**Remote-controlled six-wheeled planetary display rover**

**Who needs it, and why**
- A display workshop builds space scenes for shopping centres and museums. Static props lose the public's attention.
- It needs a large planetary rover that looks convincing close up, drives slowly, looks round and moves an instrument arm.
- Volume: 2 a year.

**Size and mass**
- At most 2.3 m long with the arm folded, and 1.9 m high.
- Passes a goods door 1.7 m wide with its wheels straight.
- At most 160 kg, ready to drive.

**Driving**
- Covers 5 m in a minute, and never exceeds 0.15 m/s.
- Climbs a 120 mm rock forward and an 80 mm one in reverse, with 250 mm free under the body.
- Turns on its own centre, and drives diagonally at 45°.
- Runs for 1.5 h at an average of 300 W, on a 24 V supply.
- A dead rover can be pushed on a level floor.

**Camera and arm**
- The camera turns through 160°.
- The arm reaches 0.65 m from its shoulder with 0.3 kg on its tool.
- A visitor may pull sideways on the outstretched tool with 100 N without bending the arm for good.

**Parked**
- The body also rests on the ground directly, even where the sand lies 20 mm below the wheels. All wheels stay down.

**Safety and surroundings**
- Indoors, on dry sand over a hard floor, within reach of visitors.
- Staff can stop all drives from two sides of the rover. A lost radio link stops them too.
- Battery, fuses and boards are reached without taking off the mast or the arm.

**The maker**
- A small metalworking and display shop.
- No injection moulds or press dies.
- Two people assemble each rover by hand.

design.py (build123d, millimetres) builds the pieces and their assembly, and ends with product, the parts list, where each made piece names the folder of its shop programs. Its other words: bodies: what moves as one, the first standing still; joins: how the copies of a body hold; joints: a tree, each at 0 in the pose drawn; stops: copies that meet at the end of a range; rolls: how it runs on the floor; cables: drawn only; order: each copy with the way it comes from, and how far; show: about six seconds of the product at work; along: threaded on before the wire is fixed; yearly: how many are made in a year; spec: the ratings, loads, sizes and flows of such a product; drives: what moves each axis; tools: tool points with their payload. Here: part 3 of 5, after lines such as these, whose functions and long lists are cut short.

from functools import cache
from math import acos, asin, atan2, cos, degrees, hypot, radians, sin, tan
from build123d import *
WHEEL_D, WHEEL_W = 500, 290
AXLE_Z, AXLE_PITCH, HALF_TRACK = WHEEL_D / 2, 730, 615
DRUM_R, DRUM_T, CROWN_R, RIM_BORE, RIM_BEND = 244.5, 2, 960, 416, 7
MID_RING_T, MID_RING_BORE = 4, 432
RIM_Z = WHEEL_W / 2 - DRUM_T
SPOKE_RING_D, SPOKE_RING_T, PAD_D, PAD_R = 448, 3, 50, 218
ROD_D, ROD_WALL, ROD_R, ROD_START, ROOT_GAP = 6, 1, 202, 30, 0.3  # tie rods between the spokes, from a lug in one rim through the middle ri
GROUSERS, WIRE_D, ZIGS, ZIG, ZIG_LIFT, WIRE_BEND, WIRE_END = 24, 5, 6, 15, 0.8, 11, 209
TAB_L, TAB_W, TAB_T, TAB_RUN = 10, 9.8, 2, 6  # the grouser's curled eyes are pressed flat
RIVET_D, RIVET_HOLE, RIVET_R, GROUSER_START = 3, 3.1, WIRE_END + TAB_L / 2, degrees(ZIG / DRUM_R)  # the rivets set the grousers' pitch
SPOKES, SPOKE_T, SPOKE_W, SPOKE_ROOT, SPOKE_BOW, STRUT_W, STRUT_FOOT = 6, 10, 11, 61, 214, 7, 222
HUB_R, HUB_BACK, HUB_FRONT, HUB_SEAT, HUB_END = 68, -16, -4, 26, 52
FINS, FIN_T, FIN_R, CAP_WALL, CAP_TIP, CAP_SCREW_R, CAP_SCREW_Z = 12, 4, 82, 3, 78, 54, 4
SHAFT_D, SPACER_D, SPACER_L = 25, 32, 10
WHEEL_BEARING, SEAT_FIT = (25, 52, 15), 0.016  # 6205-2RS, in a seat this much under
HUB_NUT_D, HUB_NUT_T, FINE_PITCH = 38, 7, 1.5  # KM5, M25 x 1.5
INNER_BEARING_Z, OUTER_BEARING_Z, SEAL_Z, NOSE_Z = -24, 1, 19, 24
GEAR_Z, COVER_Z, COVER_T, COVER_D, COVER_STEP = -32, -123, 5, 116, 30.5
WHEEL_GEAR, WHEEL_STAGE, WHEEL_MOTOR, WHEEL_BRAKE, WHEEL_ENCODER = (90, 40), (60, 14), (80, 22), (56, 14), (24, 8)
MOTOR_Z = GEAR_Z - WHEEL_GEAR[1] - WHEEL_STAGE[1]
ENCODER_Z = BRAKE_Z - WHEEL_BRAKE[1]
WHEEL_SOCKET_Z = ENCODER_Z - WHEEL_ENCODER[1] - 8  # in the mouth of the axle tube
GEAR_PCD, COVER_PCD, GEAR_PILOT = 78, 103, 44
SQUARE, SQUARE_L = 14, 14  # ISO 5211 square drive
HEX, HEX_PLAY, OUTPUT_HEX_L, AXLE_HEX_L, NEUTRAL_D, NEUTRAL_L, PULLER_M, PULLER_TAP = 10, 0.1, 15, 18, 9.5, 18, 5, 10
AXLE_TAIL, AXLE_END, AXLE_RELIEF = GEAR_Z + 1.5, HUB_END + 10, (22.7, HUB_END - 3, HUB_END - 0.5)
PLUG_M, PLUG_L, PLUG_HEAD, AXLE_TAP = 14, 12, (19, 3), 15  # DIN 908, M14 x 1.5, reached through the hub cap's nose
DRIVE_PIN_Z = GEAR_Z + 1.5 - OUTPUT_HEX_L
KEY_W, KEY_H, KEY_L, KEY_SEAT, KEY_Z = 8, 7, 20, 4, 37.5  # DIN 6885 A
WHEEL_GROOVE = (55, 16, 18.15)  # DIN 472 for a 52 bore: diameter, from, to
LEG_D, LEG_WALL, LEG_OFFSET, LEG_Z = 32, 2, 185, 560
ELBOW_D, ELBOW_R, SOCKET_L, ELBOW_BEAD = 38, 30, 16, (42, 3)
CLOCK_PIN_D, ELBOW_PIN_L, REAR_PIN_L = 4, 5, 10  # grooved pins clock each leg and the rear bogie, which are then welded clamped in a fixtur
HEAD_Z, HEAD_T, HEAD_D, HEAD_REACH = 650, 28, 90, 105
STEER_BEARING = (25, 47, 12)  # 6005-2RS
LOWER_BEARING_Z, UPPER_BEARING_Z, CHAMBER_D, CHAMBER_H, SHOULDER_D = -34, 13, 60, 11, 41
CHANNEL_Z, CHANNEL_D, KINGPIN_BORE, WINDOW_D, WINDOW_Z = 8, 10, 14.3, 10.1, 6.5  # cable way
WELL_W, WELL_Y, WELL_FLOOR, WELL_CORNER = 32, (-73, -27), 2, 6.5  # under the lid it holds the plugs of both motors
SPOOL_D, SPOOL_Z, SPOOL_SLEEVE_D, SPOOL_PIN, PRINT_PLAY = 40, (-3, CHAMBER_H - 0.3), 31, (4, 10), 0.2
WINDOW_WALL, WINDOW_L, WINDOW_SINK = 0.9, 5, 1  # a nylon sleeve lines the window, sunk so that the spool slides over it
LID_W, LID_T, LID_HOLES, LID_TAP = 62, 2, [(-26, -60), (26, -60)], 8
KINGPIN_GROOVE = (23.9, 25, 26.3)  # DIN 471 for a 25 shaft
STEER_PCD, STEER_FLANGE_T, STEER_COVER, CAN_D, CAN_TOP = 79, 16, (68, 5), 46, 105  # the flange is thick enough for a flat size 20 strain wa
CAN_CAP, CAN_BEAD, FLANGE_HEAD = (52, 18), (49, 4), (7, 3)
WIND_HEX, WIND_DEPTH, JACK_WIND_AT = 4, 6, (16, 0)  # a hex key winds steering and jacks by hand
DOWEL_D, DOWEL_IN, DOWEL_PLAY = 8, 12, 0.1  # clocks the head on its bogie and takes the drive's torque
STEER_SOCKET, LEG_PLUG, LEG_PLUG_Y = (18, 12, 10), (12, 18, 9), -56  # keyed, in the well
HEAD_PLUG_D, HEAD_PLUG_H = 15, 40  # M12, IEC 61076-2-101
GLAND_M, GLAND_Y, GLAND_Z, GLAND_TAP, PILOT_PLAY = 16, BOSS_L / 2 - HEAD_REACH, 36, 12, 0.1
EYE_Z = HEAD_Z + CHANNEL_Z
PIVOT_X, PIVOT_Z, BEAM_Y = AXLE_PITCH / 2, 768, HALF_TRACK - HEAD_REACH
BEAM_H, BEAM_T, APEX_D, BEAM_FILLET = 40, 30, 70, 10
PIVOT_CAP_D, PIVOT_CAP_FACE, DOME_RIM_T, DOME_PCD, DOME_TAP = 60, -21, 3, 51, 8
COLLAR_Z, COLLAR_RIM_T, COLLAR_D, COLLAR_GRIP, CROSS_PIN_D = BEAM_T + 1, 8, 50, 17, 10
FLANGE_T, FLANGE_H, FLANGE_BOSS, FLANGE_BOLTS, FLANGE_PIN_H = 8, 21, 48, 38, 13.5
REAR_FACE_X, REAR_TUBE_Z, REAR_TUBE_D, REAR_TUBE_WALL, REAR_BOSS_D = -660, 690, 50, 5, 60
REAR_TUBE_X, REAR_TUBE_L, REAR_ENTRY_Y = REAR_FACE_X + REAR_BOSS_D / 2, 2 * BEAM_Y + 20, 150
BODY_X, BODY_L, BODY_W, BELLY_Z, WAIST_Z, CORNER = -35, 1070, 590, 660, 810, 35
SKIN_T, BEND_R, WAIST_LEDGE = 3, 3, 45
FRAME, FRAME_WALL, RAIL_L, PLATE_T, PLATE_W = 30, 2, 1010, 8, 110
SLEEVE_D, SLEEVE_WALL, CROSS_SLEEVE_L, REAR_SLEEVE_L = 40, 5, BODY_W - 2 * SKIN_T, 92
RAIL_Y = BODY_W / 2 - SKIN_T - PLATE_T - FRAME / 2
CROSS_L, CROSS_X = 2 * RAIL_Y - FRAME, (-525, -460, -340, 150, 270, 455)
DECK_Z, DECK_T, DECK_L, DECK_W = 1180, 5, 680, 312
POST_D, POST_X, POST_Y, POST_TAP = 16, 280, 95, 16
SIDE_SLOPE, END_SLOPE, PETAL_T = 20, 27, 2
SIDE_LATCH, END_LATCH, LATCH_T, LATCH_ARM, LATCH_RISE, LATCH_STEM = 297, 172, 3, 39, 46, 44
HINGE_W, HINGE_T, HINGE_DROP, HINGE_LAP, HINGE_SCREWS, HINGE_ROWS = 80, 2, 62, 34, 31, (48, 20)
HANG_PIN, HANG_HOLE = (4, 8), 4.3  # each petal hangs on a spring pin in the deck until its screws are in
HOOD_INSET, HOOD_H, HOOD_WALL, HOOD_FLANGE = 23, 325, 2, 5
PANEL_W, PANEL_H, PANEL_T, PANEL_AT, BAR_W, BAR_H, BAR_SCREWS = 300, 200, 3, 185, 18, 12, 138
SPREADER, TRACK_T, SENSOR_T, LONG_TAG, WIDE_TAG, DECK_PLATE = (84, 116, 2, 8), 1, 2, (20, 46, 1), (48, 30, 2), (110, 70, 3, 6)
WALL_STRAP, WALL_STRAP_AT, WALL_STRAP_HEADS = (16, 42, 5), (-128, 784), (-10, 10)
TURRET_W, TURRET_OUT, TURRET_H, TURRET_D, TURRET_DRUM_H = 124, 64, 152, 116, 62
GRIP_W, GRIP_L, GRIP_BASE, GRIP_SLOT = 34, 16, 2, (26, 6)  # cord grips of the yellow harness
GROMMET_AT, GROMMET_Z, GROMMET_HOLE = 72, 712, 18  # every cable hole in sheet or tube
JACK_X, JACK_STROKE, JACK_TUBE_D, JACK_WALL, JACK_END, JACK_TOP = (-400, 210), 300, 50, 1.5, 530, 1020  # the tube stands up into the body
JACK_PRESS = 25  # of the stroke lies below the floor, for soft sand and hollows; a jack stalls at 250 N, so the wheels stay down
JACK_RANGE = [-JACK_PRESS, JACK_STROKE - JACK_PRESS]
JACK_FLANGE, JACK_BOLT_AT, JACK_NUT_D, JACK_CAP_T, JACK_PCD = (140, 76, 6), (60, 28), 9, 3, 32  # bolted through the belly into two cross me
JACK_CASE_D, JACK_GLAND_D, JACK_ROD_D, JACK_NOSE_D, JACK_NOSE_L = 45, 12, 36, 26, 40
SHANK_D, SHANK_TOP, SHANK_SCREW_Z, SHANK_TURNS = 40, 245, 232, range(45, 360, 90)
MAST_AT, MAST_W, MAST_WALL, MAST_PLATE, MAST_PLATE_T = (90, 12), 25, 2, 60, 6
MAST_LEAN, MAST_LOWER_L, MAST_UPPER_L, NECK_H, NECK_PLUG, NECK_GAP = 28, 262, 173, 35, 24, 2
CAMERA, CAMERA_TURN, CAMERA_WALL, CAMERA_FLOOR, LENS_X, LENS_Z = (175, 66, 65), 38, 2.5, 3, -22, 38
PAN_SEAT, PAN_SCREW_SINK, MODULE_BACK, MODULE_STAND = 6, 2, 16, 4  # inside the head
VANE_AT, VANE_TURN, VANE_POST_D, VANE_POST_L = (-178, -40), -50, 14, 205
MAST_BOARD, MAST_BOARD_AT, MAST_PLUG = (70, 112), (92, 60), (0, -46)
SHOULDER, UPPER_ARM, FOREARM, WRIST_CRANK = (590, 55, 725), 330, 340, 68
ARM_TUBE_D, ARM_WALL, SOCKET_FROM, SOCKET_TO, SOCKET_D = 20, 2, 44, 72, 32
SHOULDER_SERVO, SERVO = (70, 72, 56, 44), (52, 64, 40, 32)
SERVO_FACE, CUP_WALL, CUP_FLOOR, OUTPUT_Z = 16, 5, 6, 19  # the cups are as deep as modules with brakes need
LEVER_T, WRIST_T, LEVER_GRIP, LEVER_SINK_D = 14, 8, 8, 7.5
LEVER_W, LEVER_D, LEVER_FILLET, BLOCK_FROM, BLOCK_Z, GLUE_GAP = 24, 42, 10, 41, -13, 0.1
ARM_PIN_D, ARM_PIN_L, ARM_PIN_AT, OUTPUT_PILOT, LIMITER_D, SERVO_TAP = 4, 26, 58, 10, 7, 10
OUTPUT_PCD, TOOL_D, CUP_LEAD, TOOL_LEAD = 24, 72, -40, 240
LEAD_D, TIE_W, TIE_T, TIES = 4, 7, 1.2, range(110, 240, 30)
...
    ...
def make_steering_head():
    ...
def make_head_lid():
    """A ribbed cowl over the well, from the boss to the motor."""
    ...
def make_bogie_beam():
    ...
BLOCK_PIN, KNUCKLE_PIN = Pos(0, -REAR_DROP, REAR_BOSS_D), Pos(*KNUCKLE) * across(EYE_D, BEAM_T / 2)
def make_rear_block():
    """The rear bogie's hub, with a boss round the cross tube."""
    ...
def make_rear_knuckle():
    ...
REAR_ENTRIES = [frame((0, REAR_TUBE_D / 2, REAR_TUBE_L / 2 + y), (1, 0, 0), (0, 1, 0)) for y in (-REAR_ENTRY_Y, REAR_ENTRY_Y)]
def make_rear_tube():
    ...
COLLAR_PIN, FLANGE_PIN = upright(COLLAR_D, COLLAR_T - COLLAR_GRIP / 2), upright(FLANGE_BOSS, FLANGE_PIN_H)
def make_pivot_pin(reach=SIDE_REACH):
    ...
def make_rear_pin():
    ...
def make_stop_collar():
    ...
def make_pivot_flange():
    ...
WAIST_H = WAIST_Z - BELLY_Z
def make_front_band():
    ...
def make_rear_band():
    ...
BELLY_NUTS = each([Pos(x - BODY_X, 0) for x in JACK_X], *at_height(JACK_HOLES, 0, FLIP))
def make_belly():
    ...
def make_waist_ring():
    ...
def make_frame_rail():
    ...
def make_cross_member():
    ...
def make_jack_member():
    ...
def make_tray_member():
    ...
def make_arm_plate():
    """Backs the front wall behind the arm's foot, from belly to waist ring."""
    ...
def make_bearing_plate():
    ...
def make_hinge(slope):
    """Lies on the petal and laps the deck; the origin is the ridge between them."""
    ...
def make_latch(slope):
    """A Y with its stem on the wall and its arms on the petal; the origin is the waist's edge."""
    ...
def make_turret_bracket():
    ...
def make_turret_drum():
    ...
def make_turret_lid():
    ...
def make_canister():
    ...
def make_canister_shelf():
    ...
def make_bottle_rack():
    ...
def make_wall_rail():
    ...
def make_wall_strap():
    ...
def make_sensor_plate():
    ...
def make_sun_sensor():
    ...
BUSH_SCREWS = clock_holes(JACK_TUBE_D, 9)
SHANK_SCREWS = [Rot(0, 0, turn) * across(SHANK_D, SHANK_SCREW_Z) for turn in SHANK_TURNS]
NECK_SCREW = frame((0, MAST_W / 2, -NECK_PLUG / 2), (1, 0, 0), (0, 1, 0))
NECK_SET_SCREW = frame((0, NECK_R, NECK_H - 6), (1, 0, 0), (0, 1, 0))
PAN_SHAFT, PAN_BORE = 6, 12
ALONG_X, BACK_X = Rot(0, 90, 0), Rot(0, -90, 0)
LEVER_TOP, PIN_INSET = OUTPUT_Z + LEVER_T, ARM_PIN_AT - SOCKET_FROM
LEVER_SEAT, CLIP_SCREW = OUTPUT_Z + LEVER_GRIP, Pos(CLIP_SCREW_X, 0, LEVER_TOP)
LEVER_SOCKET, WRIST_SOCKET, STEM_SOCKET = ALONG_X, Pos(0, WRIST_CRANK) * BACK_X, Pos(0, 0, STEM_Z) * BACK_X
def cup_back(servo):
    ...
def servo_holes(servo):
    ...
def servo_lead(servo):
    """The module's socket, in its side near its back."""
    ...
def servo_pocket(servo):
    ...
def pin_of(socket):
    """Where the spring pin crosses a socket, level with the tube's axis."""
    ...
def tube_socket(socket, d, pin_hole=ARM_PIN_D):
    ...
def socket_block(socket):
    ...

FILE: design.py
def lever_outline(crank):
    """A disc on the servo's output with a straight arm, or a cranked one."""
    with BuildSketch(Plane.XY.offset(OUTPUT_Z)) as shape:
        Circle(LEVER_D / 2)
        if crank:
            Rectangle(LEVER_W, crank + LEVER_W / 2, align=(Align.CENTER, Align.MIN))
            with Locations((0, crank)):
                Rectangle(SOCKET_TO, LEVER_W, align=(Align.MAX, Align.CENTER))
            fillet(shape.vertices().sort_by_distance((LEVER_W / 2, crank + LEVER_W / 2))[0], LEVER_W + LEVER_FILLET)
            fillet(shape.vertices().sort_by_distance((-LEVER_W / 2, crank - LEVER_W / 2))[0], LEVER_FILLET)
        else:
            Rectangle(SOCKET_TO, LEVER_W, align=(Align.MIN, Align.CENTER))
        fillet([v for v in shape.vertices() if hypot(v.X, v.Y) < LEVER_D / 2 + 1 and (v.Y if crank else v.X) > 1 and abs(v.X if crank else v.Y) > 1], LEVER_FILLET)
    return shape.sketch


def make_lever(crank, socket, t):
    with BuildPart() as lever:
        extrude(lever_outline(crank), t, dir=(0, 0, 1))
        extrude(socket_block(socket), OUTPUT_Z - BLOCK_Z, dir=(0, 0, 1))
        drill(at_height(OUTPUT_HOLES, OUTPUT_Z + t), CLEAR[4], t)
        drill([Pos(0, 0, OUTPUT_Z + t)], OUTPUT_PILOT, t)
        tube_socket(socket, ARM_TUBE_D + GLUE_GAP)
    return lever.part


def make_joint_lever():
    with BuildPart() as lever:
        add(make_lever(0, LEVER_SOCKET, LEVER_T))
        drill(at_height(OUTPUT_HOLES, LEVER_TOP), LEVER_SINK_D, LEVER_T - LEVER_GRIP)
        tap([CLIP_SCREW], 4, CLIP_TAP)
    return lever.part


def make_wrist_link():
    return make_lever(WRIST_CRANK, WRIST_SOCKET, WRIST_T)


def tube_pins(link):
    return [across(ARM_TUBE_D, z) for z in (PIN_INSET, link - 2 * SOCKET_FROM - PIN_INSET)]


def make_upper_arm_tube(link=UPPER_ARM):
    with BuildPart() as tube:
        add(make_tube(ARM_TUBE_D, ARM_WALL, link - 2 * SOCKET_FROM))
        drill(tube_pins(link), ARM_PIN_D, ARM_TUBE_D)
    return tube.part


def make_forearm_tube():
    return make_upper_arm_tube(FOREARM)


def make_forearm_rail():
    """Saddles the tube's near side, and bridges its ties; z runs along the link."""
    r = ARM_TUBE_D / 2
    with BuildPart() as rail:
        block(r - 2, r + ARM_RAIL_H, -ARM_RAIL_W / 2, ARM_RAIL_W / 2, *ARM_RAIL_X)
        with Locations(*[across(2 * (r + ARM_RAIL_H), x) for x in ARM_STUDS]):
            round_bar(ARM_STUD[0], 0, ARM_STUD[1])
        round_bar(ARM_TUBE_D + GLUE_GAP, *ARM_RAIL_X, CUT)
        for x in TIES:
            round_bar(ARM_TUBE_D + 2 * TIE_T + 1, x - 0.5, x + TIE_W + 0.5, CUT)
    return rail.part


def make_tool_turret():
    back = cup_back(SERVO)
    with BuildPart() as turret:
        round_bar(TOOL_D, back, SERVO_FACE)
        round_bar(22, back - 16, back)
        for angle, d in ((0, 26), (55, 18), (-50, 18)):
            with Locations(Rot(0, 0, angle) * ALONG_X):
                round_bar(d, 0, 50)
                round_bar(d - 8, TOOL_D / 2 - 6, 50, CUT)
        with Locations(TOOL_SERVO):
            with PolarLocations(0, 6, 30):
                block(0, TOOL_D / 2 + 4, -2.5, 2.5, back - 10, back + 6)
            servo_pocket(SERVO)
    return turret.part


FOOT_PIN = across(STEM_D, ARM_FOOT_L - PIN_INSET)


def make_arm_foot():
    with BuildPart() as foot:
        revolve(half_section(ARM_FOOT_OUTSIDE), Axis.Z)
        drill(at_height(ARM_FOOT_HOLES, ARM_FOOT_T), 5, ARM_FOOT_T)
        drill([FOOT_PIN], STEM_PIN[0], STEM_D)
    return foot.part


# ---- Electrics
def make_tray():
    half = TRAY_W / 2
    with BuildPart() as tray:
        extrude(folded_strip([(-half, TRAY_LIP), (-half, TRAY_T), (half, TRAY_T), (half, TRAY_LIP)], TRAY_T, Plane.YZ), TRAY_L / 2, both=True)
        drill([TRAY.inverse() * at * Pos(0, 0, TRAY_T) for at in STANDOFFS], STANDOFF_HOLE, TRAY_T)
        drill(at_height(TRAY_HOLES, TRAY_T), CLEAR[5], TRAY_T)
        drill([Pos(BATTERY_X - TRAY_X + x, y, TRAY_T) for x, y in STRAP_HOLES], CLINCH_HOLE[5], TRAY_T)
        drill([Pos(BODY_X - TRAY_X - POST_X, y, TRAY_T) for y in (-POST_Y, POST_Y)], POST_D + 4, TRAY_T)
    return tray.part


def make_battery_strap():
    """Presses the battery down through a foam pad, with a tab over each end."""
    x, y, z = BATTERY[0] / 2 + STRAP_PLAY, BATTERY[1] / 2 + STRAP_PLAY, STRAP_H
    foot = y + STRAP_T + STRAP_FOOT
    with BuildPart() as strap:
        extrude(folded_strip([(foot, 0), (y, 0), (y, z), (-y, z), (-y, 0), (-foot, 0)], STRAP_T, Plane.YZ, STRAP_T), STRAP_W / 2, both=True)
        extrude(folded_strip([(x, z - STRAP_TAB), (x, z), (-x, z), (-x, z - STRAP_TAB)], STRAP_T, Plane.XZ, STRAP_T), STRAP_W / 2, both=True)
        drill(at_height(STRAP_HOLES, STRAP_T), CLEAR[5], STRAP_T)
    return strap.part


def make_board(size, holes):
    with BuildPart() as board:
        with BuildSketch():
            Rectangle(*size)
            with Locations(*holes):
                Circle(1.6, mode=CUT)
        extrude(amount=BOARD_T)
    return board.part


def make_main_board():
    with BuildPart() as board:
        add(make_board(MAIN_BOARD, MAIN_HOLES))
        drill([Pos(*MAIN_FUSE_AT, BOARD_T)], 2.4, BOARD_T)  # the fuse holder's peg
    return board.part


def make_drive_board():
    return make_board(DRIVE_BOARD, board_holes(DRIVE_BOARD))


def make_mast_board():
    return make_board(MAST_BOARD, MAST_BOARD_HOLES)


# ---- Made pieces that are one stock section, one turned outline or one flat plate
def make_cross_sleeve():
    return make_tube(SLEEVE_D, SLEEVE_WALL, CROSS_SLEEVE_L)


def make_rear_sleeve():
    return make_tube(SLEEVE_D, SLEEVE_WALL, REAR_SLEEVE_L)


def make_axle_spacer():
    return make_turned(SPACER_OUTSIDE, SPACER_INSIDE)


def make_pivot_bush():
    return make_turned(BUSH_OUTSIDE, BUSH_INSIDE)

def make_pivot_cap():
    with BuildPart() as cap:
        revolve(half_section(PIVOT_CAP_OUTSIDE, PIVOT_CAP_INSIDE), Axis.Z)
        tap(at_height(DOME_HOLES, PIVOT_CAP_FACE, FLIP), 3, DOME_TAP)
    return cap.part


def make_pivot_dome():
    """The bright cover over the cap's screw."""
    with BuildPart() as dome:
        revolve(half_section(DOME_OUTSIDE), Axis.Z)
        drill(at_height(DOME_HOLES, DOME_RIM_T), CLEAR[3], DOME_RIM_T)
    return dome.part


def make_bottle():
    return make_turned(BOTTLE_OUTSIDE)


def make_side_hinge():
    return make_hinge(SIDE_SLOPE)


def make_end_hinge():
    return make_hinge(END_SLOPE)


def make_side_latch():
    return make_latch(SIDE_SLOPE)


def make_end_latch():
    return make_latch(END_SLOPE)


def make_heat_spreader():
    return make_plate(*SPREADER)


def make_long_tag():
    return make_plate(*LONG_TAG)


def make_wide_tag():
    return make_plate(*WIDE_TAG)


def make_deck_plate():
    return make_plate(*DECK_PLATE)


# ---- Bought parts
def make_screw(m, length, head_d, head_h, button=False):
    with BuildPart() as screw:
        round_bar(head_d, 0, head_h)
        chamfer(screw.faces().sort_by(Axis.Z)[-1].edges(), head_h * (0.6 if button else 0.1))
        round_bar(m, -length, 0)
        with BuildSketch(Plane.XY.offset(head_h)):
            RegularPolygon(m * (0.3 if button else 0.4), 6, major_radius=False)
        extrude(amount=-head_h / 2, mode=CUT)
    return screw.part


def cap_screw(m, length):
    return make_screw(m, length, {3: 5.5, 4: 7, 5: 8.5, 6: 10, 8: 13, 10: 16}[m], m)


def button_screw(m, length):
    return make_screw(m, length, *{3: (5.7, 1.65), 4: (7.6, 2.2), 5: (9.5, 2.75), 6: (10.5, 3.3)}[m], True)


def tapping_screw(d, length):
    return make_screw(d, length, *{2.9: (5.5, 2.4), 4.2: (8, 3.5)}[d], True)


def sunk_screw(m, length):
    return make_turned([(m / 2, -length), (m / 2, -0.62 * m), (1.12 * m, 0)])


def make_nut(m, flats, height):
    with BuildPart() as nut:
        with BuildSketch():
            RegularPolygon(flats / 2, 6, major_radius=False)
            Circle(m / 2, mode=CUT)
        extrude(amount=height)
    return nut.part


def clinch_nut(m):
    body, height = {4: (7.9, 2), 5: (8.7, 2)}[m]
    return make_turned([(CLINCH_HOLE[m] / 2, -0.9), (CLINCH_HOLE[m] / 2, 0), (body / 2, 0), (body / 2, height)], [(m / 2, -0.9), (m / 2, height)])


def make_ring(bore, d, z0, z1):
    return make_turned([(d / 2, z0), (d / 2, z1)], [(bore / 2, z0), (bore / 2, z1)])


def make_pin(d, z0, z1):
    return make_turned([(d / 2, z0, d / 10), (d / 2, z1, d / 10)])


def spring_pin(d, length):
    """Slotted, ISO 8752, about its middle."""
    with BuildPart() as pin:
        add(make_turned([(d / 2, -length / 2, d / 10), (d / 2, length / 2, d / 10)], [(0.3 * d, -length / 2), (0.3 * d, length / 2)]))
        block(0, d, -d / 20, d / 20, -length, length, CUT)
    return pin.part


def make_rivet_nut(m, d, grip, length):
    return make_turned([(d / 2, -length), (d / 2, 0), (d / 2 + 1.5, 0), (d / 2 + 1.5, RIVET_NUT_HEAD)], [(m / 2, -length), (m / 2, -grip), (m / 2 + 0.3, -grip), (m / 2 + 0.3, RIVET_NUT_HEAD)])


def make_rivet(grip):
    """As set, with a round head at each end."""
    with BuildPart() as rivet:
        with BuildSketch(Plane.XZ):
            with BuildLine():
                Polyline((2.6, 0), (RIVET_D / 2, 0), (RIVET_D / 2, -grip), (2.6, -grip))
                RadiusArc((2.6, -grip), (0, -grip - 1.8), 2.8)
                Line((0, -grip - 1.8), (0, 1.8))
                RadiusArc((0, 1.8), (2.6, 0), 2.8)
            make_face()
        revolve(axis=Axis.Z)
    return rivet.part


def grooved_pin(length):
    """With a round head, ISO 8746."""
    return make_turned([(CLOCK_PIN_D / 2, -length, 0.4), (CLOCK_PIN_D / 2, 0), (3.5, 0), (3.5, 2.4, 1.8)])


def make_limiter():
    return make_turned([(LIMITER_D / 2, -CUP_FLOOR), (LIMITER_D / 2, 0), (5, 0), (5, 1)], [(CLEAR[4] / 2, -CUP_FLOOR), (CLEAR[4] / 2, 1)])


def on_tube(lane):
    """How high a lead lies on an arm tube, so far to the side."""
    reach = (ARM_TUBE_D + LEAD_D) / 2
    return reach * cos(asin(lane / reach))


def make_arm_tie(*lanes):
    """Drawn tight round a tube and the leads on it."""
    with BuildPart() as tie:
        for wall, mode in ((TIE_T, Mode.ADD), (0, CUT)):
            with BuildSketch():
                Circle(ARM_TUBE_D / 2 + wall)
                with Locations(*[(lane, -on_tube(lane)) for lane in lanes]):
                    Circle(LEAD_D / 2 + wall)
                make_hull()
            extrude(amount=TIE_W, mode=mode)
    return tie.part


def make_lead_clip():
    """Its screw stands on the origin, and the leads run along y."""
    ring = (CLIP_X - CLIP_SCREW_X, CLIP_D / 2 + CLIP_T)
    with BuildPart() as clip:
        with BuildSketch(Plane.XZ):
            with Locations((ring[0], 0)):
                Rectangle(CLIP_W / 2 - ring[0], 2 * CLIP_T, align=Align.MIN)
            with Locations(ring):
                Circle(CLIP_D / 2 + CLIP_T)
                Circle(CLIP_D / 2, mode=CUT)
        extrude(amount=CLIP_W / 2, both=True)
        drill([Pos(0, 0, 2 * CLIP_T)], CLEAR[4], 2 * CLIP_T)
    return clip.part


def make_hub_nut():
    with BuildPart() as nut:
        revolve(half_section([(HUB_NUT_D / 2, 0, 0.5), (HUB_NUT_D / 2, HUB_NUT_T, 2)], [(SHAFT_D / 2, 0), (SHAFT_D / 2, HUB_NUT_T)]), Axis.Z)
        with PolarLocations(HUB_NUT_D / 2, 4):
            Box(4, 5, HUB_NUT_T, align=UP, mode=CUT)
    return nut.part


def make_axle_plug():
    with BuildPart() as plug:
        revolve(half_section([(PLUG_M / 2, -PLUG_L, 1), (PLUG_M / 2, 0), (PLUG_HEAD[0] / 2, 0), (PLUG_HEAD[0] / 2, PLUG_HEAD[1], 0.5)]), Axis.Z)
        hexagon(6, PLUG_HEAD[1] - 7, PLUG_HEAD[1], CUT)
    return plug.part


def make_cord_grip():
    """Its cables run along y."""
    with BuildPart() as grip:
        Box(GRIP_W, GRIP_L, GRIP_BASE, align=UP)
        Box(GRIP_SLOT[0] + 4, GRIP_L / 2, GRIP_SLOT[1] + 2 * GRIP_BASE, align=UP)
        with Locations((0, 0, GRIP_BASE)):
            Box(GRIP_SLOT[0], GRIP_L, GRIP_SLOT[1], align=UP, mode=CUT)
    return grip.part


def bearing_rings(bore, d, width):
    race = bore + 0.32 * (d - bore)
    return (make_turned([(race / 2, 0), (race / 2, width)], [(bore / 2, 0, 0.6), (bore / 2, width, 0.6)]),
            make_turned([(d / 2, 0, 0.6), (d / 2, width, 0.6)], [(race / 2 + 0.25, 0), (race / 2 + 0.25, width)]))


def make_circlip(bore, d, t):
    with BuildPart() as clip:
        add(make_ring(bore, d, 0, t))
        block(0, d, -3, 3, 0, t, CUT)
    return clip.part


def make_key():
    with BuildPart() as key:
        with BuildSketch():
            SlotOverall(KEY_L, KEY_W)
        extrude(amount=KEY_H)
    return key.part


ELBOW_PINS = each([Rot(0, 0, 90), ALONG_X * Rot(0, 0, 90)], *clock_holes(ELBOW_D, ELBOW_R + SOCKET_L / 2))


def make_elbow():
    """Its corner is the origin, and its sockets open toward +x and +z."""
    with BuildPart() as elbow:
        with BuildSketch(Plane.YZ.offset(ELBOW_R)):
            Circle(ELBOW_D / 2)
            Circle(LEG_D / 2 - LEG_WALL, mode=CUT)
        revolve(axis=Axis((ELBOW_R, 0, ELBOW_R), (0, 1, 0)), revolution_arc=90)
        with Locations(Rot(0, 0, 0), ALONG_X):
            round_bar(ELBOW_D, ELBOW_R, ELBOW_R + SOCKET_L)
            round_bar(ELBOW_BEAD[0], ELBOW_R, ELBOW_R + ELBOW_BEAD[1])
            round_bar(LEG_D + 0.2, ELBOW_R, ELBOW_R + SOCKET_L, CUT)
        drill(ELBOW_PINS, CLOCK_PIN_D, ELBOW_D / 2)
    return elbow.part


def make_wheel_output():
    with BuildPart() as output:
        round_bar(30, GEAR_Z - OUTPUT_HEX_L, GEAR_Z + 1)
        hexagon(HEX + HEX_PLAY, GEAR_Z + 1 - OUTPUT_HEX_L, GEAR_Z + 1, CUT)
        lead_in([Pos(0, 0, GEAR_Z + 1)], HEX + 1)
    return output.part


def make_wheel_gear():
    r, back = WHEEL_GEAR[0] / 2, GEAR_Z - WHEEL_GEAR[1]
    with BuildPart() as gear:
        revolve(half_section([(WHEEL_STAGE[0] / 2, MOTOR_Z), (WHEEL_STAGE[0] / 2, back), (r, back, 1), (r, GEAR_Z, 1), (GEAR_PILOT / 2 - 0.03, GEAR_Z), (GEAR_PILOT / 2 - 0.03, GEAR_Z + 3, 0.5)]), Axis.Z)
        round_bar(30.1, GEAR_Z - OUTPUT_HEX_L, GEAR_Z, CUT)
        round_bar(36, GEAR_Z, GEAR_Z + 3, CUT)
        drill(at_height(GEAR_HOLES, GEAR_Z), 5, 11)
    return gear.part


def make_wheel_encoder():
    with BuildPart() as encoder:
        round_bar(WHEEL_ENCODER[0], ENCODER_Z - WHEEL_ENCODER[1], ENCODER_Z)
        round_bar(10, WHEEL_SOCKET_Z, ENCODER_Z)
    return encoder.part


STEER_TOP = HEAD_T + STEER_FLANGE_T
STEER_PLUG = frame((0, WELL_Y[1] - 3 - STEER_SOCKET[1], HEAD_T - STEER_SOCKET[2] / 2), (1, 0, 0), (0, -1, 0))


def make_steering_gear():
    pilot, cover = STEER_BEARING[1] / 2 - 0.03, STEER_COVER[0] / 2
    with BuildPart() as gear:
        revolve(half_section([(pilot, HEAD_T - 2, 0.5), (pilot, HEAD_T), (HEAD_D / 2, HEAD_T, 1), (HEAD_D / 2, STEER_TOP, 1), (cover, STEER_TOP), (cover, STEER_TOP + STEER_COVER[1], 1)]), Axis.Z)
        round_bar(40, HEAD_T - 2, HEAD_T, CUT)
        round_bar(36.1, HEAD_T, HEAD_T + 3.5, CUT)
        drill(at_height(STEER_HOLES, STEER_TOP), CLEAR[5], STEER_FLANGE_T)
        with PolarLocations(STEER_PCD / 2, 3, 0, 270):  # its own screws
            round_bar(FLANGE_HEAD[0], STEER_TOP, STEER_TOP + FLANGE_HEAD[1])
        with Locations(STEER_PLUG):
            Box(STEER_SOCKET[0], STEER_SOCKET[2], STEER_SOCKET[1], align=DOWN)
    return gear.part


def make_steering_motor():
    top = CAN_TOP - CAN_CAP[1]
    with BuildPart() as motor:
        round_bar(CAN_D, STEER_TOP + STEER_COVER[1], top)
        round_bar(CAN_BEAD[0], top - 2 * CAN_BEAD[1], top - CAN_BEAD[1])
    return motor.part


def make_steering_encoder():
    with BuildPart() as encoder:
        revolve(half_section([(CAN_CAP[0] / 2, CAN_TOP - CAN_CAP[1], 1), (CAN_CAP[0] / 2, CAN_TOP, 4)]), Axis.Z)
        hexagon(WIND_HEX, CAN_TOP - WIND_DEPTH, CAN_TOP, CUT)
    return encoder.part


def make_steering_output():
    with BuildPart() as output:
        round_bar(36, HEAD_T + 0.5, HEAD_T + 3.5)
        with Locations((0, 0, HEAD_T + 0.5)):
            Box(SQUARE - 0.05, SQUARE - 0.05, SQUARE_L + 0.5, align=DOWN)
    return output.part


def make_head_socket():
    with BuildPart() as socket:
        add(make_nut(GLAND_M, 19, 3.5))
        round_bar(GLAND_M, -8, 3.5)
        round_bar(12, 3.5, 14)
    return socket.part


def make_head_plug():
    with BuildPart() as plug:
        revolve(half_section([(HEAD_PLUG_D / 2, 4, 0.5), (HEAD_PLUG_D / 2, 18, 0.5), (6.5, 18), (6.5, 30), (4.5, HEAD_PLUG_H)]), Axis.Z)
        round_bar(12, 4, 14, CUT)
    return plug.part


def make_grommet():
    r = GROMMET_HOLE / 2
    return make_turned([(r + 1, -SKIN_T - 2, 0.8), (r + 1, -SKIN_T), (r, -SKIN_T), (r, 0), (r + 2, 0), (r + 2, 2)], [(r - 3, -SKIN_T - 2), (r - 3, 2)])


def make_tube_bush():
    bore = REAR_TUBE_D / 2 - REAR_TUBE_WALL - 0.22
    return make_turned([(bore, -10, 1), (bore, 0), (REAR_TUBE_D / 2, 0), (REAR_TUBE_D / 2, 2, 0.5)], [(bore - 2, -10, 0.5), (bore - 2, 2, 1.2)])


def make_cable_bush():
    r, length, wall, lip = GROMMET_HOLE / 2, 6, 1.2, 2
    return make_turned([(r, -length, 0.4), (r, 0), (r + lip, 0), (r + lip, 1.5, 0.5)], [(r - wall, -length, 0.4), (r - wall, 1.5, 0.8)])


JACK_PISTON = JACK_END + 40 + JACK_PRESS


def make_jack_case():
    with BuildPart() as case:
        round_bar(JACK_CASE_D, JACK_END + 20, JACK_TOP)
        round_bar(JACK_GLAND_D, JACK_TOP, JACK_TOP + JACK_GLAND_D)
        round_bar(JACK_ROD_D + 0.1, JACK_END, JACK_PISTON, CUT)
        round_bar(JACK_ROD_D + 4.1, JACK_PISTON + JACK_RANGE[0], JACK_PISTON + 30 + JACK_RANGE[1], CUT)
        drill(at_height(JACK_TAIL_HOLES, JACK_TOP), 4, 12)
        hexagon(WIND_HEX, JACK_TOP - WIND_DEPTH, JACK_TOP, CUT, JACK_WIND_AT)
    return case.part


def make_jack_rod():
    with BuildPart() as rod:
        revolve(half_section([(JACK_NOSE_D / 2, SHANK_TOP - JACK_NOSE_L, 1), (JACK_NOSE_D / 2, SHANK_TOP), (JACK_ROD_D / 2, SHANK_TOP, 0.5), (JACK_ROD_D / 2, JACK_PISTON)]), Axis.Z)
        round_bar(JACK_ROD_D + 4, JACK_PISTON, JACK_PISTON + 30)
        drill(SHANK_SCREWS, 5, SHANK_D / 2 - 3)
    return rod.part


def make_servo_case(servo):
    with BuildPart() as case:
        round_bar(servo[0], SERVO_FACE - servo[1], SERVO_FACE)
        round_bar(servo[3] + 0.1, 4, SERVO_FACE, CUT)
        drill(at_height(servo_holes(servo), SERVO_FACE - servo[1], FLIP), 4, SERVO_TAP)
        drill([servo_lead(servo)], 8, 4)  # keyed socket
    return case.part


def make_servo_output(servo):
    with BuildPart() as output:
        round_bar(servo[3], 4, OUTPUT_Z)
        round_bar(OUTPUT_PILOT - 0.03, OUTPUT_Z, OUTPUT_Z + 3)
        drill(at_height(OUTPUT_HOLES, OUTPUT_Z), 4, SERVO_TAP)
    return output.part


def make_pan_case():
    with BuildPart() as case:
        round_bar(25, PAN_SEAT, PAN_SEAT + 52)
        round_bar(PAN_SHAFT + 0.05, PAN_SEAT, PAN_SEAT + 14, CUT)
        drill(at_height(PAN_HOLES, PAN_SEAT, FLIP), 3, 7)
    return case.part


def make_pan_shaft():
    with BuildPart() as shaft:
        round_bar(PAN_SHAFT - 0.02, NECK_H - PAN_BORE, NECK_H + NECK_GAP + PAN_SEAT + 14)
        block(-3, 3, 2.5, 3, NECK_H - PAN_BORE, NECK_H, CUT)
    return shaft.part


def make_camera_module():
    with BuildPart() as module:
        Box(30, 30, 10, align=UP)
        round_bar(14, 10, MODULE_BACK - CAMERA_WALL - 0.7)
        drill(at_height(MODULE_HOLES, 0, FLIP), 3, 7)
    return module.part


BATTERY_POSTS = [(65, y) for y in (-50, 50)]


def make_battery():
    with BuildPart() as battery:
        Box(*BATTERY, align=UP)
        fillet(battery.edges(), 4)
        with Locations(*at_height(BATTERY_POSTS, BATTERY[2])):
            round_bar(16, 0, POST_H)
        drill(at_height(BATTERY_POSTS, BATTERY[2] + POST_H), 6, 12)
    return battery.part


FUSE_WAYS, FUSE_BLOCK_H, LUG_REACH = (-62, -40), 33, 22


def make_terminal(reach):
    with BuildPart() as terminal:
        with BuildSketch():
            SlotCenterPoint((-reach / 2, 0), (0, 0), 16)
            Circle(CLEAR[6] / 2, mode=CUT)
        extrude(amount=TERMINAL_T)
    return terminal.part


def make_fuse_block():
    with BuildPart() as fuses:
        add(make_terminal(LUG_REACH))
        block(-84, -16, -22, 22, 0, FUSE_BLOCK_H)
    return fuses.part


SWITCH_DEPTH, SWITCH_THREAD, SWITCH_NUT_H = 38, 14, 5


def make_panel_switch(knob_d, knob_h):
    """A 22 mm panel device, threaded M22 x 1."""
    return make_turned([(10, -SWITCH_DEPTH), (10, -SWITCH_THREAD), (11, -SWITCH_THREAD), (11, 0), (14, 0), (14, 6), (knob_d / 2, 8), (knob_d / 2, knob_h, 3)])


# ---- Where every copy lies
def behind(places, depth):
    """On the far face of a sheet, looking away from it."""
    return each(places, Pos(0, 0, -depth) * FLIP)


def above(places, height):
    return each(places, Pos(0, 0, height))


def around(count, start=0):
    return [Rot(0, 0, start + k * 360 / count) for k in range(count)]


def along_y(x, y, z):
    return frame((x, y, z), (-1, 0, 0), (0, 1, 0))


ORIGIN = Pos(0, 0, 0)
BELLY_TOP = BELLY_Z + SKIN_T
REAR_Z = frame((0, 0, 0), (1, 0, 0), (0, -1, 0))  # z toward the right side, y up
KNUCKLES = [Pos(-AXLE_PITCH, y, EYE_Z) * REAR_Z for y in (BEAM_T - BEAM_Y, BEAM_Y)]
REAR_TUBE = along_y(REAR_TUBE_X, -REAR_TUBE_L / 2, REAR_TUBE_Z)
TRAY_MEMBERS = [TRAY_X + x for x, _ in TRAY_HOLES[:2]]
JACK_MEMBERS = [JACK_X[0] - JACK_BOLT_AT[0], JACK_X[1] + JACK_BOLT_AT[0]]  # the tray's two members take the other bolts
CUPS, LEVERS = [SHOULDER_CUP, ELBOW_CUP], [UPPER_LINK, FORE_LINK]
SERVOS, OUTPUTS = CUPS + [TOOL * TOOL_SERVO], LEVERS + [WRIST]
SERVO_SIZES = [SHOULDER_SERVO, SERVO, SERVO]
SERVO_BACKS = [at * hole for at, servo in zip(SERVOS, SERVO_SIZES) for hole in at_height(servo_holes(servo), cup_back(servo), FLIP)]
ELBOWS = each(LEGS, frame((0, 0, LEG_Z), (0, -1, 0), (0, 0, 1)), frame((0, -LEG_OFFSET, LEG_Z), (0, 0, -1), (0, 1, 0)), frame((0, -LEG_OFFSET, AXLE_Z), (0, 1, 0), (0, 0, 1)))
TREADS = each(WHEELS, Rot(0, 0, GROUSER_START))
INNER_GRIP, OUTER_GRIP = TAB_T + DRUM_T, TAB_T + DRUM_T + SPOKE_RING_T
MINUS_POST, PLUS_POST = each([BATTERY_AT], *at_height(BATTERY_POSTS, BATTERY[2] + POST_H))
TRAY_BOLTS = each([TRAY], *at_height(TRAY_HOLES, 0))
TURRET_TOPS, DOMES = each(TURRETS, TURRET_TOP), each(PIVOTS, Pos(0, 0, PIVOT_CAP_FACE) * Rot(0, 180, 0))
MAST_RAILS = [MAST_LOWER * Pos(0, 0, LOWER_RAIL_Z) * MAST_SIDE, MAST_UPPER * Pos(0, 0, UPPER_RAIL_Z) * MAST_SIDE]
JACK_BOLTS, HOOD_SCREWS = each([BODY], *BELLY_NUTS), each([BODY], *at_height(HOOD_HOLES, WAIST_H))
MAST_BOLTS, STRAP_BOLTS = each([MAST], *at_height(MAST_HOLES, -MAST_PLATE_T)), each([BATTERY_AT], *at_height(STRAP_HOLES, 0))
PANEL_SCREWS, PANEL_FACES = each(PANELS, *at_height(PANEL_HOLES, 0)), above(PANELS, PANEL_T)
FLANGE_SCREWS = each(FLANGES, *at_height(FLANGE_HOLES, 0))
WHEEL_BEARINGS = each(WHEELS, Pos(0, 0, INNER_BEARING_Z), Pos(0, 0, OUTER_BEARING_Z))
STEER_BEARINGS = each(HEADS, Pos(0, 0, LOWER_BEARING_Z), Pos(0, 0, UPPER_BEARING_Z))
HOOD_GRIP = BODY * Pos(-308, -70, WAIST_H + HOOD_H)
ARCH_GRIPS, LOOP_GRIPS, TAIL_GRIPS = (each(END_PETALS, at) for at in (Pos(-115, 290), Pos(-135, 235), Pos(12, 60) * Rot(0, 0, 90)))
WALL_GRIPS = [FRONT * Pos(217, 745), REAR * Pos(168, 712)]

PLACES = {
    "Belly": [BODY],
    "Frame rail": [Pos(BODY_X - RAIL_L / 2, side * RAIL_Y, BELLY_TOP + FRAME / 2) * ALONG_X for side in (-1, 1)],
    "Cross member": [along_y(x, -CROSS_L / 2, BELLY_TOP + FRAME / 2) for x in CROSS_X if x not in TRAY_MEMBERS + JACK_MEMBERS],
    "Jack member": [along_y(x, -CROSS_L / 2, BELLY_TOP + FRAME / 2) for x in JACK_MEMBERS],
    "Tray member": [along_y(x, -CROSS_L / 2, BELLY_TOP + FRAME / 2) for x in TRAY_MEMBERS],
    "Bearing plate": above(FLANGES, -SKIN_T - PLATE_T) + above(FLANGES[2:], -SKIN_T - REAR_SLEEVE_L),
    "Arm plate": above([ARM_FOOT], -SKIN_T - PLATE_T),
    "Cross sleeve": behind(FLANGES[:1], SKIN_T),
    "Rear sleeve": behind(FLANGES[2:], SKIN_T),
    "Front band": [BODY],
    "Rear band": [BODY],
    "Waist ring": above([BODY], WAIST_H - SKIN_T),
    "Tray nut": above(TRAY_BOLTS, -RIVET_NUT_HEAD),
    "Wall nut": behind(LATCH_ON_WALL + TRIM_SCREWS, SKIN_T),
    "Trim screw": TRIM_SCREWS,
    "Hood nut": behind(HOOD_SCREWS, SKIN_T),
    "Jack nut": JACK_BOLTS,
    "Grommet": GROMMETS,
    "Turret bracket": TURRETS,
    "Canister shelf": [CANISTER],
    "Canister": [CANISTER],
    "Bottle rack": [RACK],
    "Wall rail": [WALL_RAIL],
    "Fitting screw": behind(FITTING_SCREWS, SKIN_T),
    "Canister screw": behind(CANISTER_SCREWS, SKIN_T),
    "Bottle": each([RACK], *BOTTLE_AT),
    "Sensor plate": [SENSOR],
    "Sun sensor": above([SENSOR], SENSOR_T),
    "Long tag": each([RIGHT], Pos(292, 760), Pos(450, 760)),
    "Wide tag": [RIGHT * Pos(400, 714)],
    "Wall strap": [RIGHT * Pos(*WALL_STRAP_AT)],
    "Turret drum": TURRET_TOPS,
    "Turret screw": above(TURRET_TOPS, SKIN_T),
    "Turret lid": [top * Pos(0, 0, TURRET_DRUM_H) * Rot(0, 0, turn) for top, turn in zip(TURRET_TOPS, (90, 90, -50))],
    "Pivot flange": FLANGES,
    "Flange bolt": above(FLANGE_SCREWS, FLANGE_T),
    "Flange nut": behind(FLANGE_SCREWS, SKIN_T + PLATE_T),
    "Pivot pin": PIVOTS[:2],
    "Rear pin": PIVOTS[2:],
    "Flange pin": each(FLANGES, FLANGE_PIN * Pos(0, 0, -FLANGE_BOSS / 2)),
    "Stop collar": above(PIVOTS, COLLAR_Z),
    "Collar pin": each(PIVOTS, Pos(0, 0, COLLAR_Z) * COLLAR_PIN * Pos(0, 0, -COLLAR_D / 2)),
    "Pivot cap": PIVOTS,
    "Pivot screw": each(PIVOTS, Pos(0, 0, PIVOT_CAP_FACE) * FLIP),
    "Pivot dome": DOMES,
    "Dome screw": each(DOMES, *at_height(DOME_HOLES, DOME_RIM_T)),
    "Bogie beam": PIVOTS[:2],
    "Rear block": PIVOTS[2:],
    "Rear tube": [REAR_TUBE],
    "Tube bush": each([REAR_TUBE], FLIP, Pos(0, 0, REAR_TUBE_L)),
    "Rear knuckle": KNUCKLES,
    "Bogie pin": [KNUCKLES[0] * KNUCKLE_PIN, PIVOTS[2] * BLOCK_PIN, KNUCKLES[1] * KNUCKLE_PIN],
    "Pivot bush": PIVOTS,
    "Steering head": HEADS,
    "Head dowel": each(HEADS, BOSS_FACE * Pos(*EYE_DOWEL, -DOWEL_IN)),
    "Head screw": each(each(HEADS, BOSS_FACE), *at_height(EYE_HOLES, BEAM_T)),
    "Steering collar": HEADS,
    "Steering outer ring": STEER_BEARINGS,
    "Steering inner ring": STEER_BEARINGS,
    "Kingpin circlip": above(KINGPINS, KINGPIN_GROOVE[1]),
    "Steering gear": HEADS,
    "Steering motor": HEADS,
    "Steering encoder": HEADS,
    "Steering output": KINGPINS,
    "Steering screw": each(HEADS, *at_height(STEER_HOLES, STEER_TOP)),
    "Leg plug": each(HEADS, Pos(0, LEG_PLUG_Y, WELL_FLOOR)),
    "Window bush": each(KINGPINS, KINGPIN_WINDOW * Pos(0, 0, -WINDOW_SINK - WINDOW_L)),
    "Lead spool": KINGPINS,
    "Spool pin": each(KINGPINS, upright(SPOOL_D - SPOOL_PIN[1] - 1, WINDOW_Z)),
    "Lead clamp": above(HEADS, WELL_FLOOR),
    "Head lid": above(HEADS, HEAD_T),
    "Lid screw": each(HEADS, *at_height(LID_HOLES, HEAD_T + LID_T)),
    "Head socket": each(HEADS, Pos(0, GLAND_Y, GLAND_Z)),
    "Head plug": each(HEADS, Pos(0, GLAND_Y, GLAND_Z)),
    "Kingpin": KINGPINS,
    "Elbow": ELBOWS,
    "Elbow pin": each(ELBOWS, *ELBOW_PINS),
    "Top tube": each(LEGS, along_y(0, ELBOW_R - LEG_OFFSET, LEG_Z)),
    "Drop tube": each(LEGS, Pos(0, -LEG_OFFSET, AXLE_Z + ELBOW_R)),
    "Axle tube": above(WHEELS, ELBOW_R - LEG_OFFSET),
    "Drive cover": above(WHEELS, COVER_Z - COVER_T),
    "Cover screw": each(WHEELS, *at_height(COVER_HOLES, COVER_Z - COVER_T, FLIP)),
    "Drive housing": WHEELS,
    "Wheel outer ring": WHEEL_BEARINGS,
    "Wheel inner ring": WHEEL_BEARINGS,

    "Housing circlip": above(WHEELS, WHEEL_GROOVE[1]),
    "Shaft seal": above(WHEELS, SEAL_Z),
    "Wheel gear": WHEELS,
    "Wheel motor": WHEELS,
    "Wheel brake": WHEELS,
    "Wheel encoder": WHEELS,
    "Wheel output": WHEELS,
    "Gear screw": each(WHEELS, *at_height(GEAR_HOLES, INNER_BEARING_Z)),
    "Axle": WHEELS,
    "Axle spacer": each(WHEELS, Pos(0, 0, OUTER_BEARING_Z - SPACER_L), Pos(0, 0, HUB_SEAT - SPACER_L)),
    "Key": each(WHEELS, KEY_FACE),
    "Hub": WHEELS,
    "Spoke": each(each(WHEELS, *around(SPOKES)), Rot(90, 0, 0)),
    "Middle ring": above(WHEELS, -MID_RING_T / 2),
    "Spoke ring": above(WHEELS, RIM_Z - SPOKE_RING_T),
    "Drum half": each(TREADS, Pos(0, 0, RIM_Z) * FLIP, Pos(0, 0, -RIM_Z)),
    "Grouser": each(TREADS, *around(GROUSERS)),
    "Outer rivet": each(TREADS, *at_height(RIVET_HOLES, WHEEL_W / 2 + TAB_T)),
    "Inner rivet": each(TREADS, *at_height(RIVET_HOLES, -WHEEL_W / 2 - TAB_T, FLIP)),
    "Tie rod": each(WHEELS, *at_height(ROD_HOLES, -RIM_Z)),
    "Rim lug": each(above(WHEELS, -WHEEL_W / 2), *around(SPOKES, ROD_START)),
    "Hub nut": above(WHEELS, HUB_END),
    "Drive pin": above(WHEELS, DRIVE_PIN_Z),
    "Axle plug": above(WHEELS, AXLE_END),
    "Hub cap": WHEELS,
    "Cap screw": each(WHEELS, *at_height(CAP_HOLES, CAP_SCREW_Z)),
    "Jack flange": above(JACKS, BELLY_Z - RIVET_NUT_HEAD - JACK_FLANGE[2]),
    "Jack cap": above(JACKS, JACK_TOP),
    "Jack tube": above(JACKS, JACK_END),
    "Jack case": JACKS,
    "Jack rod": JACKS,
    "Jack tail screw": each(JACKS, *at_height(JACK_TAIL_HOLES, JACK_TOP + JACK_CAP_T)),
    "Jack bush": above(JACKS, JACK_END),
    "Bush screw": each(above(JACKS, JACK_END), *BUSH_SCREWS),
    "Jack bolt": above(JACK_BOLTS, RIVET_NUT_HEAD + JACK_FLANGE[2]),
    "Jack foot": JACKS,
    "Foot screw": each(JACKS, *SHANK_SCREWS),
    "Tray": [TRAY],
    "Standoff": STANDOFFS,
    "Strap nut": behind(STRAP_BOLTS, TRAY_T),
    "Tray screw": above(TRAY_BOLTS, TRAY_T),
    "Battery": [BATTERY_AT],
    "Battery strap": [BATTERY_AT],
    "Strap pad": above([BATTERY_AT], STRAP_H - PAD_T),
    "Fuse block": [PLUS_POST],
    "Battery lug": [MINUS_POST * Rot(0, 0, 180)],
    "Terminal screw": above([MINUS_POST, PLUS_POST], TERMINAL_T),
    "Strap screw": above(STRAP_BOLTS, STRAP_T),
    "Main board": [MAIN],
    "Drive board": DRIVES,
    "Board screw": above(STANDOFFS, STANDOFF_H + BOARD_T),
    "Main switch": PANEL_SWITCHES[:1],
    "Charge socket": PANEL_SWITCHES[1:],
    "Switch nut": behind(PANEL_SWITCHES, SKIN_T),
    "Stop button": STOP_BUTTONS,
    "Button nut": behind(STOP_BUTTONS, PETAL_T),
    "Deck post": each([BODY], *at_height(POST_HOLES, SKIN_T)),
    "Post screw": each([BODY], *at_height(POST_HOLES, 0, FLIP)),
    "Blanket hood": each(above([BODY], WAIST_H), *around(2)),
    "Hood screw": above(HOOD_SCREWS, HOOD_WALL),
    "Deck": [DECK],
    "Deck nut": behind(HINGE_ON_DECK, DECK_T),
    "Mast nut": behind(MAST_BOLTS, DECK_T),
    "Deck screw": each([DECK], *at_height(POST_HOLES, 0)),
    "Cable bush": each([REAR_TUBE], *REAR_ENTRIES) + each([DECK], *at_height(DECK_WAYS, 0)),
    "Deck plate": [DECK * Pos(0, -55)],
    "Hang pin": above(HANG_PINS, HANG_PIN[1] / 2 - DECK_T),
    "Side petal": SIDE_PETALS[:1],
    "Left petal": SIDE_PETALS[1:],
    "End petal": END_PETALS[:1],
    "Rear petal": END_PETALS[1:],
    "Petal nut": behind(HINGE_ON_PETAL, PETAL_T),
    "Latch nut": behind(LATCH_ON_PETAL, PETAL_T),
    "Panel nut": behind(PANEL_SCREWS, PETAL_T),
    "Side hinge": each(SIDE_PETALS, Pos(0, petal_length(SIDE_SLOPE))),
    "End hinge": each(END_PETALS, Pos(0, petal_length(END_SLOPE))),
    "Hinge screw": above(HINGE_ON_PETAL + HINGE_ON_DECK, HINGE_T),
    "Side latch": SIDE_LATCHES,
    "End latch": END_LATCHES,
    "Latch screw": above(LATCH_ON_WALL + LATCH_ON_PETAL, LATCH_T),
    "Petal strip": each(END_PETALS, Pos(0, 225)),
    "Cord grip": ARCH_GRIPS + LOOP_GRIPS + TAIL_GRIPS + WALL_GRIPS + [HOOD_GRIP],
    "Panel board": PANELS,
    "Panel bar": each(PANELS, *at_height(BAR_AT, PANEL_T)),
    "Panel screw": above(PANEL_SCREWS, PANEL_T + BAR_H),
    "Heat spreader": each(PANEL_FACES, Pos(-82, -20)),
    "Panel terminal": each(PANEL_FACES, Pos(-60, 8, SPREADER[2]), Pos(-60, -48, SPREADER[2]), Pos(122, 60) * Rot(0, 0, 90)),
    "Panel chip": each(PANEL_FACES, Pos(2, 8)),
    "Panel module": each(PANEL_FACES, Pos(62, 60), Pos(122, 6), Pos(122, -54)),
    "Panel tracks": each(PANEL_FACES, Pos(8, -78)),
    "Corner tracks": each(PANEL_FACES, Pos(-78, 81)),
    "Mast plate": above([MAST], -MAST_PLATE_T),
    "Lower mast": [MAST_LOWER],
    "Upper mast": [MAST_UPPER],
    "Mast cheek": each([MAST], MAST_SIDE, Pos(-MAST_W - SKIN_T, 0) * MAST_SIDE),
    "Knee collar": [MAST_UPPER],
    "Mast rail": MAST_RAILS,
    "Rail screw": each(MAST_RAILS, *[Pos(0, y, 6) for y in MAST_RAIL_HOLES]),
    "Mast screw": above(MAST_BOLTS, MAST_PLATE_T),
    "Neck": [NECK],
    "Neck screw": [NECK * NECK_SCREW],
    "Neck set screw": [NECK * NECK_SET_SCREW * Pos(0, 0, -1.5)],
    "Pan shaft": [NECK],
    "Pan case": [CAMERA_HEAD],
    "Pan screw": each([CAMERA_HEAD], *at_height(PAN_HOLES, PAN_SCREW_SINK, FLIP)),
    "Camera floor": [CAMERA_HEAD],
    "Camera shell": [CAMERA_HEAD],
    "Camera screw": each([CAMERA_HEAD], *at_height(CAMERA_HOLES, 0, FLIP)),
    "Camera": [CAMERA_HEAD * MODULE],
    "Module screw": behind(each([CAMERA_HEAD * MODULE], *at_height(MODULE_HOLES, 0)), MODULE_STAND),
    "Lens": [CAMERA_HEAD * LENS],
    "Lens ring": [CAMERA_HEAD * LENS],
    "Vane post": [Pos(*VANE_AT, DECK_Z)],
    "Vane screw": behind([Pos(*VANE_AT, DECK_Z)], DECK_T),
    "Vane bracket": [VANE],
    "Mast board": [VANE * Pos(*MAST_BOARD_AT, 5)],
    "Mast board screw": each([VANE * Pos(*MAST_BOARD_AT)], *at_height(MAST_BOARD_HOLES, 5 + BOARD_T)),
    "Arm foot": [ARM_FOOT],
    "Arm foot screw": behind(each([ARM_FOOT], *at_height(ARM_FOOT_HOLES, 0)), SKIN_T + PLATE_T),
    "Shoulder cup": CUPS[:1],
    "Joint cup": CUPS[1:],
    "Joint lever": LEVERS,
    "Wrist link": [WRIST],
    "Tool turret": [TOOL],
    "Shoulder case": SERVOS[:1],
    "Shoulder output": OUTPUTS[:1],
    "Servo case": SERVOS[1:],
    "Servo output": OUTPUTS[1:],
    "Limiter": SERVO_BACKS,
    "Servo screw": above(SERVO_BACKS, 1),
    "Lever screw": each(OUTPUTS, *at_height(OUTPUT_HOLES, LEVER_SEAT)),
    "Upper arm tube": [UPPER_LINK * Pos(SOCKET_FROM, 0) * ALONG_X],
    "Forearm tube": [FORE_LINK * Pos(SOCKET_FROM, 0) * ALONG_X],
    "Stem pin": [CUPS[0] * pin_of(STEM_SOCKET)],
    "Arm pin": [LEVERS[0] * pin_of(LEVER_SOCKET), CUPS[1] * pin_of(BACK_X), LEVERS[1] * pin_of(LEVER_SOCKET), WRIST * pin_of(WRIST_SOCKET)],
    "Lead clip": [UPPER_LINK * CLIP_SCREW],
    "Clip screw": above([UPPER_LINK * CLIP_SCREW], 2 * CLIP_T),
    "Arm tie": each([UPPER_LINK], *[Pos(x, 0) * ALONG_X for x in TIES]),
    "Forearm tie": each([FORE_LINK], *[Pos(x, 0) * ALONG_X for x in TIES]),
    "Forearm rail": [FORE_LINK * ALONG_X],
}


def placed(name, piece):
    return [at * piece for at in PLACES[name]]


if __name__ == "__main__":
    wheel_inner, wheel_outer = bearing_rings(*WHEEL_BEARING)
    steer_inner, steer_outer = bearing_rings(*STEER_BEARING)
    assembly = Compound(children=[
        *placed("Belly", make_belly()),  # Belly
        *placed("Frame rail", make_frame_rail()),  # Frame rail
        *placed("Cross member", make_cross_member()),  # Cross member
        *placed("Jack member", make_jack_member()),  # Jack member
        *placed("Tray member", make_tray_member()),  # Tray member
        *placed("Bearing plate", make_bearing_plate()),  # Bearing plate
        *placed("Arm plate", make_arm_plate()),  # Arm plate
        *placed("Cross sleeve", make_cross_sleeve()),  # Cross sleeve
        *placed("Rear sleeve", make_rear_sleeve()),  # Rear sleeve
        *placed("Front band", make_front_band()),  # Front band
        *placed("Rear band", make_rear_band()),  # Rear band
        *placed("Waist ring", make_waist_ring()),  # Waist ring
        *placed("Tray nut", make_rivet_nut(5, RIVET_NUT_D, 4, 11)),  # Tray nut
        *placed("Wall nut", clinch_nut(5)),  # Wall nut
        *placed("Trim screw", cap_screw(5, 8)),  # Trim screw
        *placed("Hood nut", clinch_nut(4)),  # Hood nut
        *placed("Jack nut", make_rivet_nut(6, JACK_NUT_D, 7, 16)),  # Jack nut
        *placed("Grommet", make_grommet()),  # Grommet
        *placed("Turret bracket", make_turret_bracket()),  # Turret bracket
        *placed("Canister shelf", make_canister_shelf()),  # Canister shelf
        *placed("Canister", make_canister()),  # Canister
        *placed("Bottle rack", make_bottle_rack()),  # Bottle rack
        *placed("Wall rail", make_wall_rail()),  # Wall rail
        *placed("Fitting screw", tapping_screw(4.2, 13)),  # Fitting screw
        *placed("Canister screw", tapping_screw(4.2, 16)),  # Canister screw
        *placed("Bottle", make_bottle()),  # Bottle
        *placed("Sensor plate", make_sensor_plate()),  # Sensor plate
        *placed("Sun sensor", make_sun_sensor()),  # Sun sensor
        *placed("Long tag", make_long_tag()),  # Long tag
        *placed("Wide tag", make_wide_tag()),  # Wide tag
        *placed("Wall strap", make_wall_strap()),  # Wall strap
        *placed("Turret drum", make_turret_drum()),  # Turret drum
        *placed("Turret screw", tapping_screw(4.2, 13)),  # Turret screw
        *placed("Turret lid", make_turret_lid()),  # Turret lid
        *placed("Pivot flange", make_pivot_flange()),  # Pivot flange
        *placed("Flange bolt", cap_screw(8, 30)),  # Flange bolt
        *placed("Flange nut", make_nut(8, 13, 9.2)),  # Flange nut
        *placed("Pivot pin", make_pivot_pin()),  # Pivot pin
        *placed("Rear pin", make_rear_pin()),  # Rear pin
        *placed("Flange pin", spring_pin(CROSS_PIN_D, 45)),  # Flange pin
        *placed("Stop collar", make_stop_collar()),  # Stop collar
        *placed("Collar pin", spring_pin(CROSS_PIN_D, COLLAR_D)),  # Collar pin
        *placed("Pivot cap", make_pivot_cap()),  # Pivot cap
        *placed("Pivot screw", sunk_screw(8, 20)),  # Pivot screw
        *placed("Pivot dome", make_pivot_dome()),  # Pivot dome
        *placed("Dome screw", button_screw(3, 10)),  # Dome screw
        *placed("Bogie beam", make_bogie_beam()),  # Bogie beam
        *placed("Rear block", make_rear_block()),  # Rear block
        *placed("Rear tube", make_rear_tube()),  # Rear tube
        *placed("Tube bush", make_tube_bush()),  # Tube bush
        *placed("Rear knuckle", make_rear_knuckle()),  # Rear knuckle
        *placed("Bogie pin", grooved_pin(REAR_PIN_L)),  # Bogie pin
        *placed("Pivot bush", make_pivot_bush()),  # Pivot bush
        *placed("Steering head", make_steering_head()),  # Steering head
        *placed("Head dowel", make_pin(DOWEL_D, 0, 2 * DOWEL_IN)),  # Head dowel
        *placed("Head screw", cap_screw(6, 45)),  # Head screw
        *placed("Steering collar", make_steering_collar()),  # Steering collar
        *placed("Steering outer ring", steer_outer),  # Steering outer ring
        *placed("Steering inner ring", steer_inner),  # Steering inner ring
        *placed("Kingpin circlip", make_circlip(KINGPIN_GROOVE[0], 30, 1.2)),  # Kingpin circlip
        *placed("Steering gear", make_steering_gear()),  # Steering gear
        *placed("Steering motor", make_steering_motor()),  # Steering motor
        *placed("Steering encoder", make_steering_encoder()),  # Steering encoder
        *placed("Steering output", make_steering_output()),  # Steering output
        *placed("Steering screw", cap_screw(5, 55)),  # Steering screw
        *placed("Leg plug", make_plate(*LEG_PLUG, 1)),  # Leg plug
        *placed("Window bush", make_tube(WINDOW_D - GLUE_GAP, WINDOW_WALL, WINDOW_L)),  # Window bush
        *placed("Lead spool", make_lead_spool()),  # Lead spool
        *placed("Spool pin", spring_pin(*SPOOL_PIN)),  # Spool pin
        *placed("Lead clamp", make_lead_clamp()),  # Lead clamp
        *placed("Head lid", make_head_lid()),  # Head lid
        *placed("Lid screw", button_screw(3, 8)),  # Lid screw
        *placed("Head socket", make_head_socket()),  # Head socket
        *placed("Head plug", make_head_plug()),  # Head plug
        *placed("Kingpin", make_kingpin()),  # Kingpin
        *placed("Elbow", make_elbow()),  # Elbow
        *placed("Elbow pin", grooved_pin(ELBOW_PIN_L)),  # Elbow pin
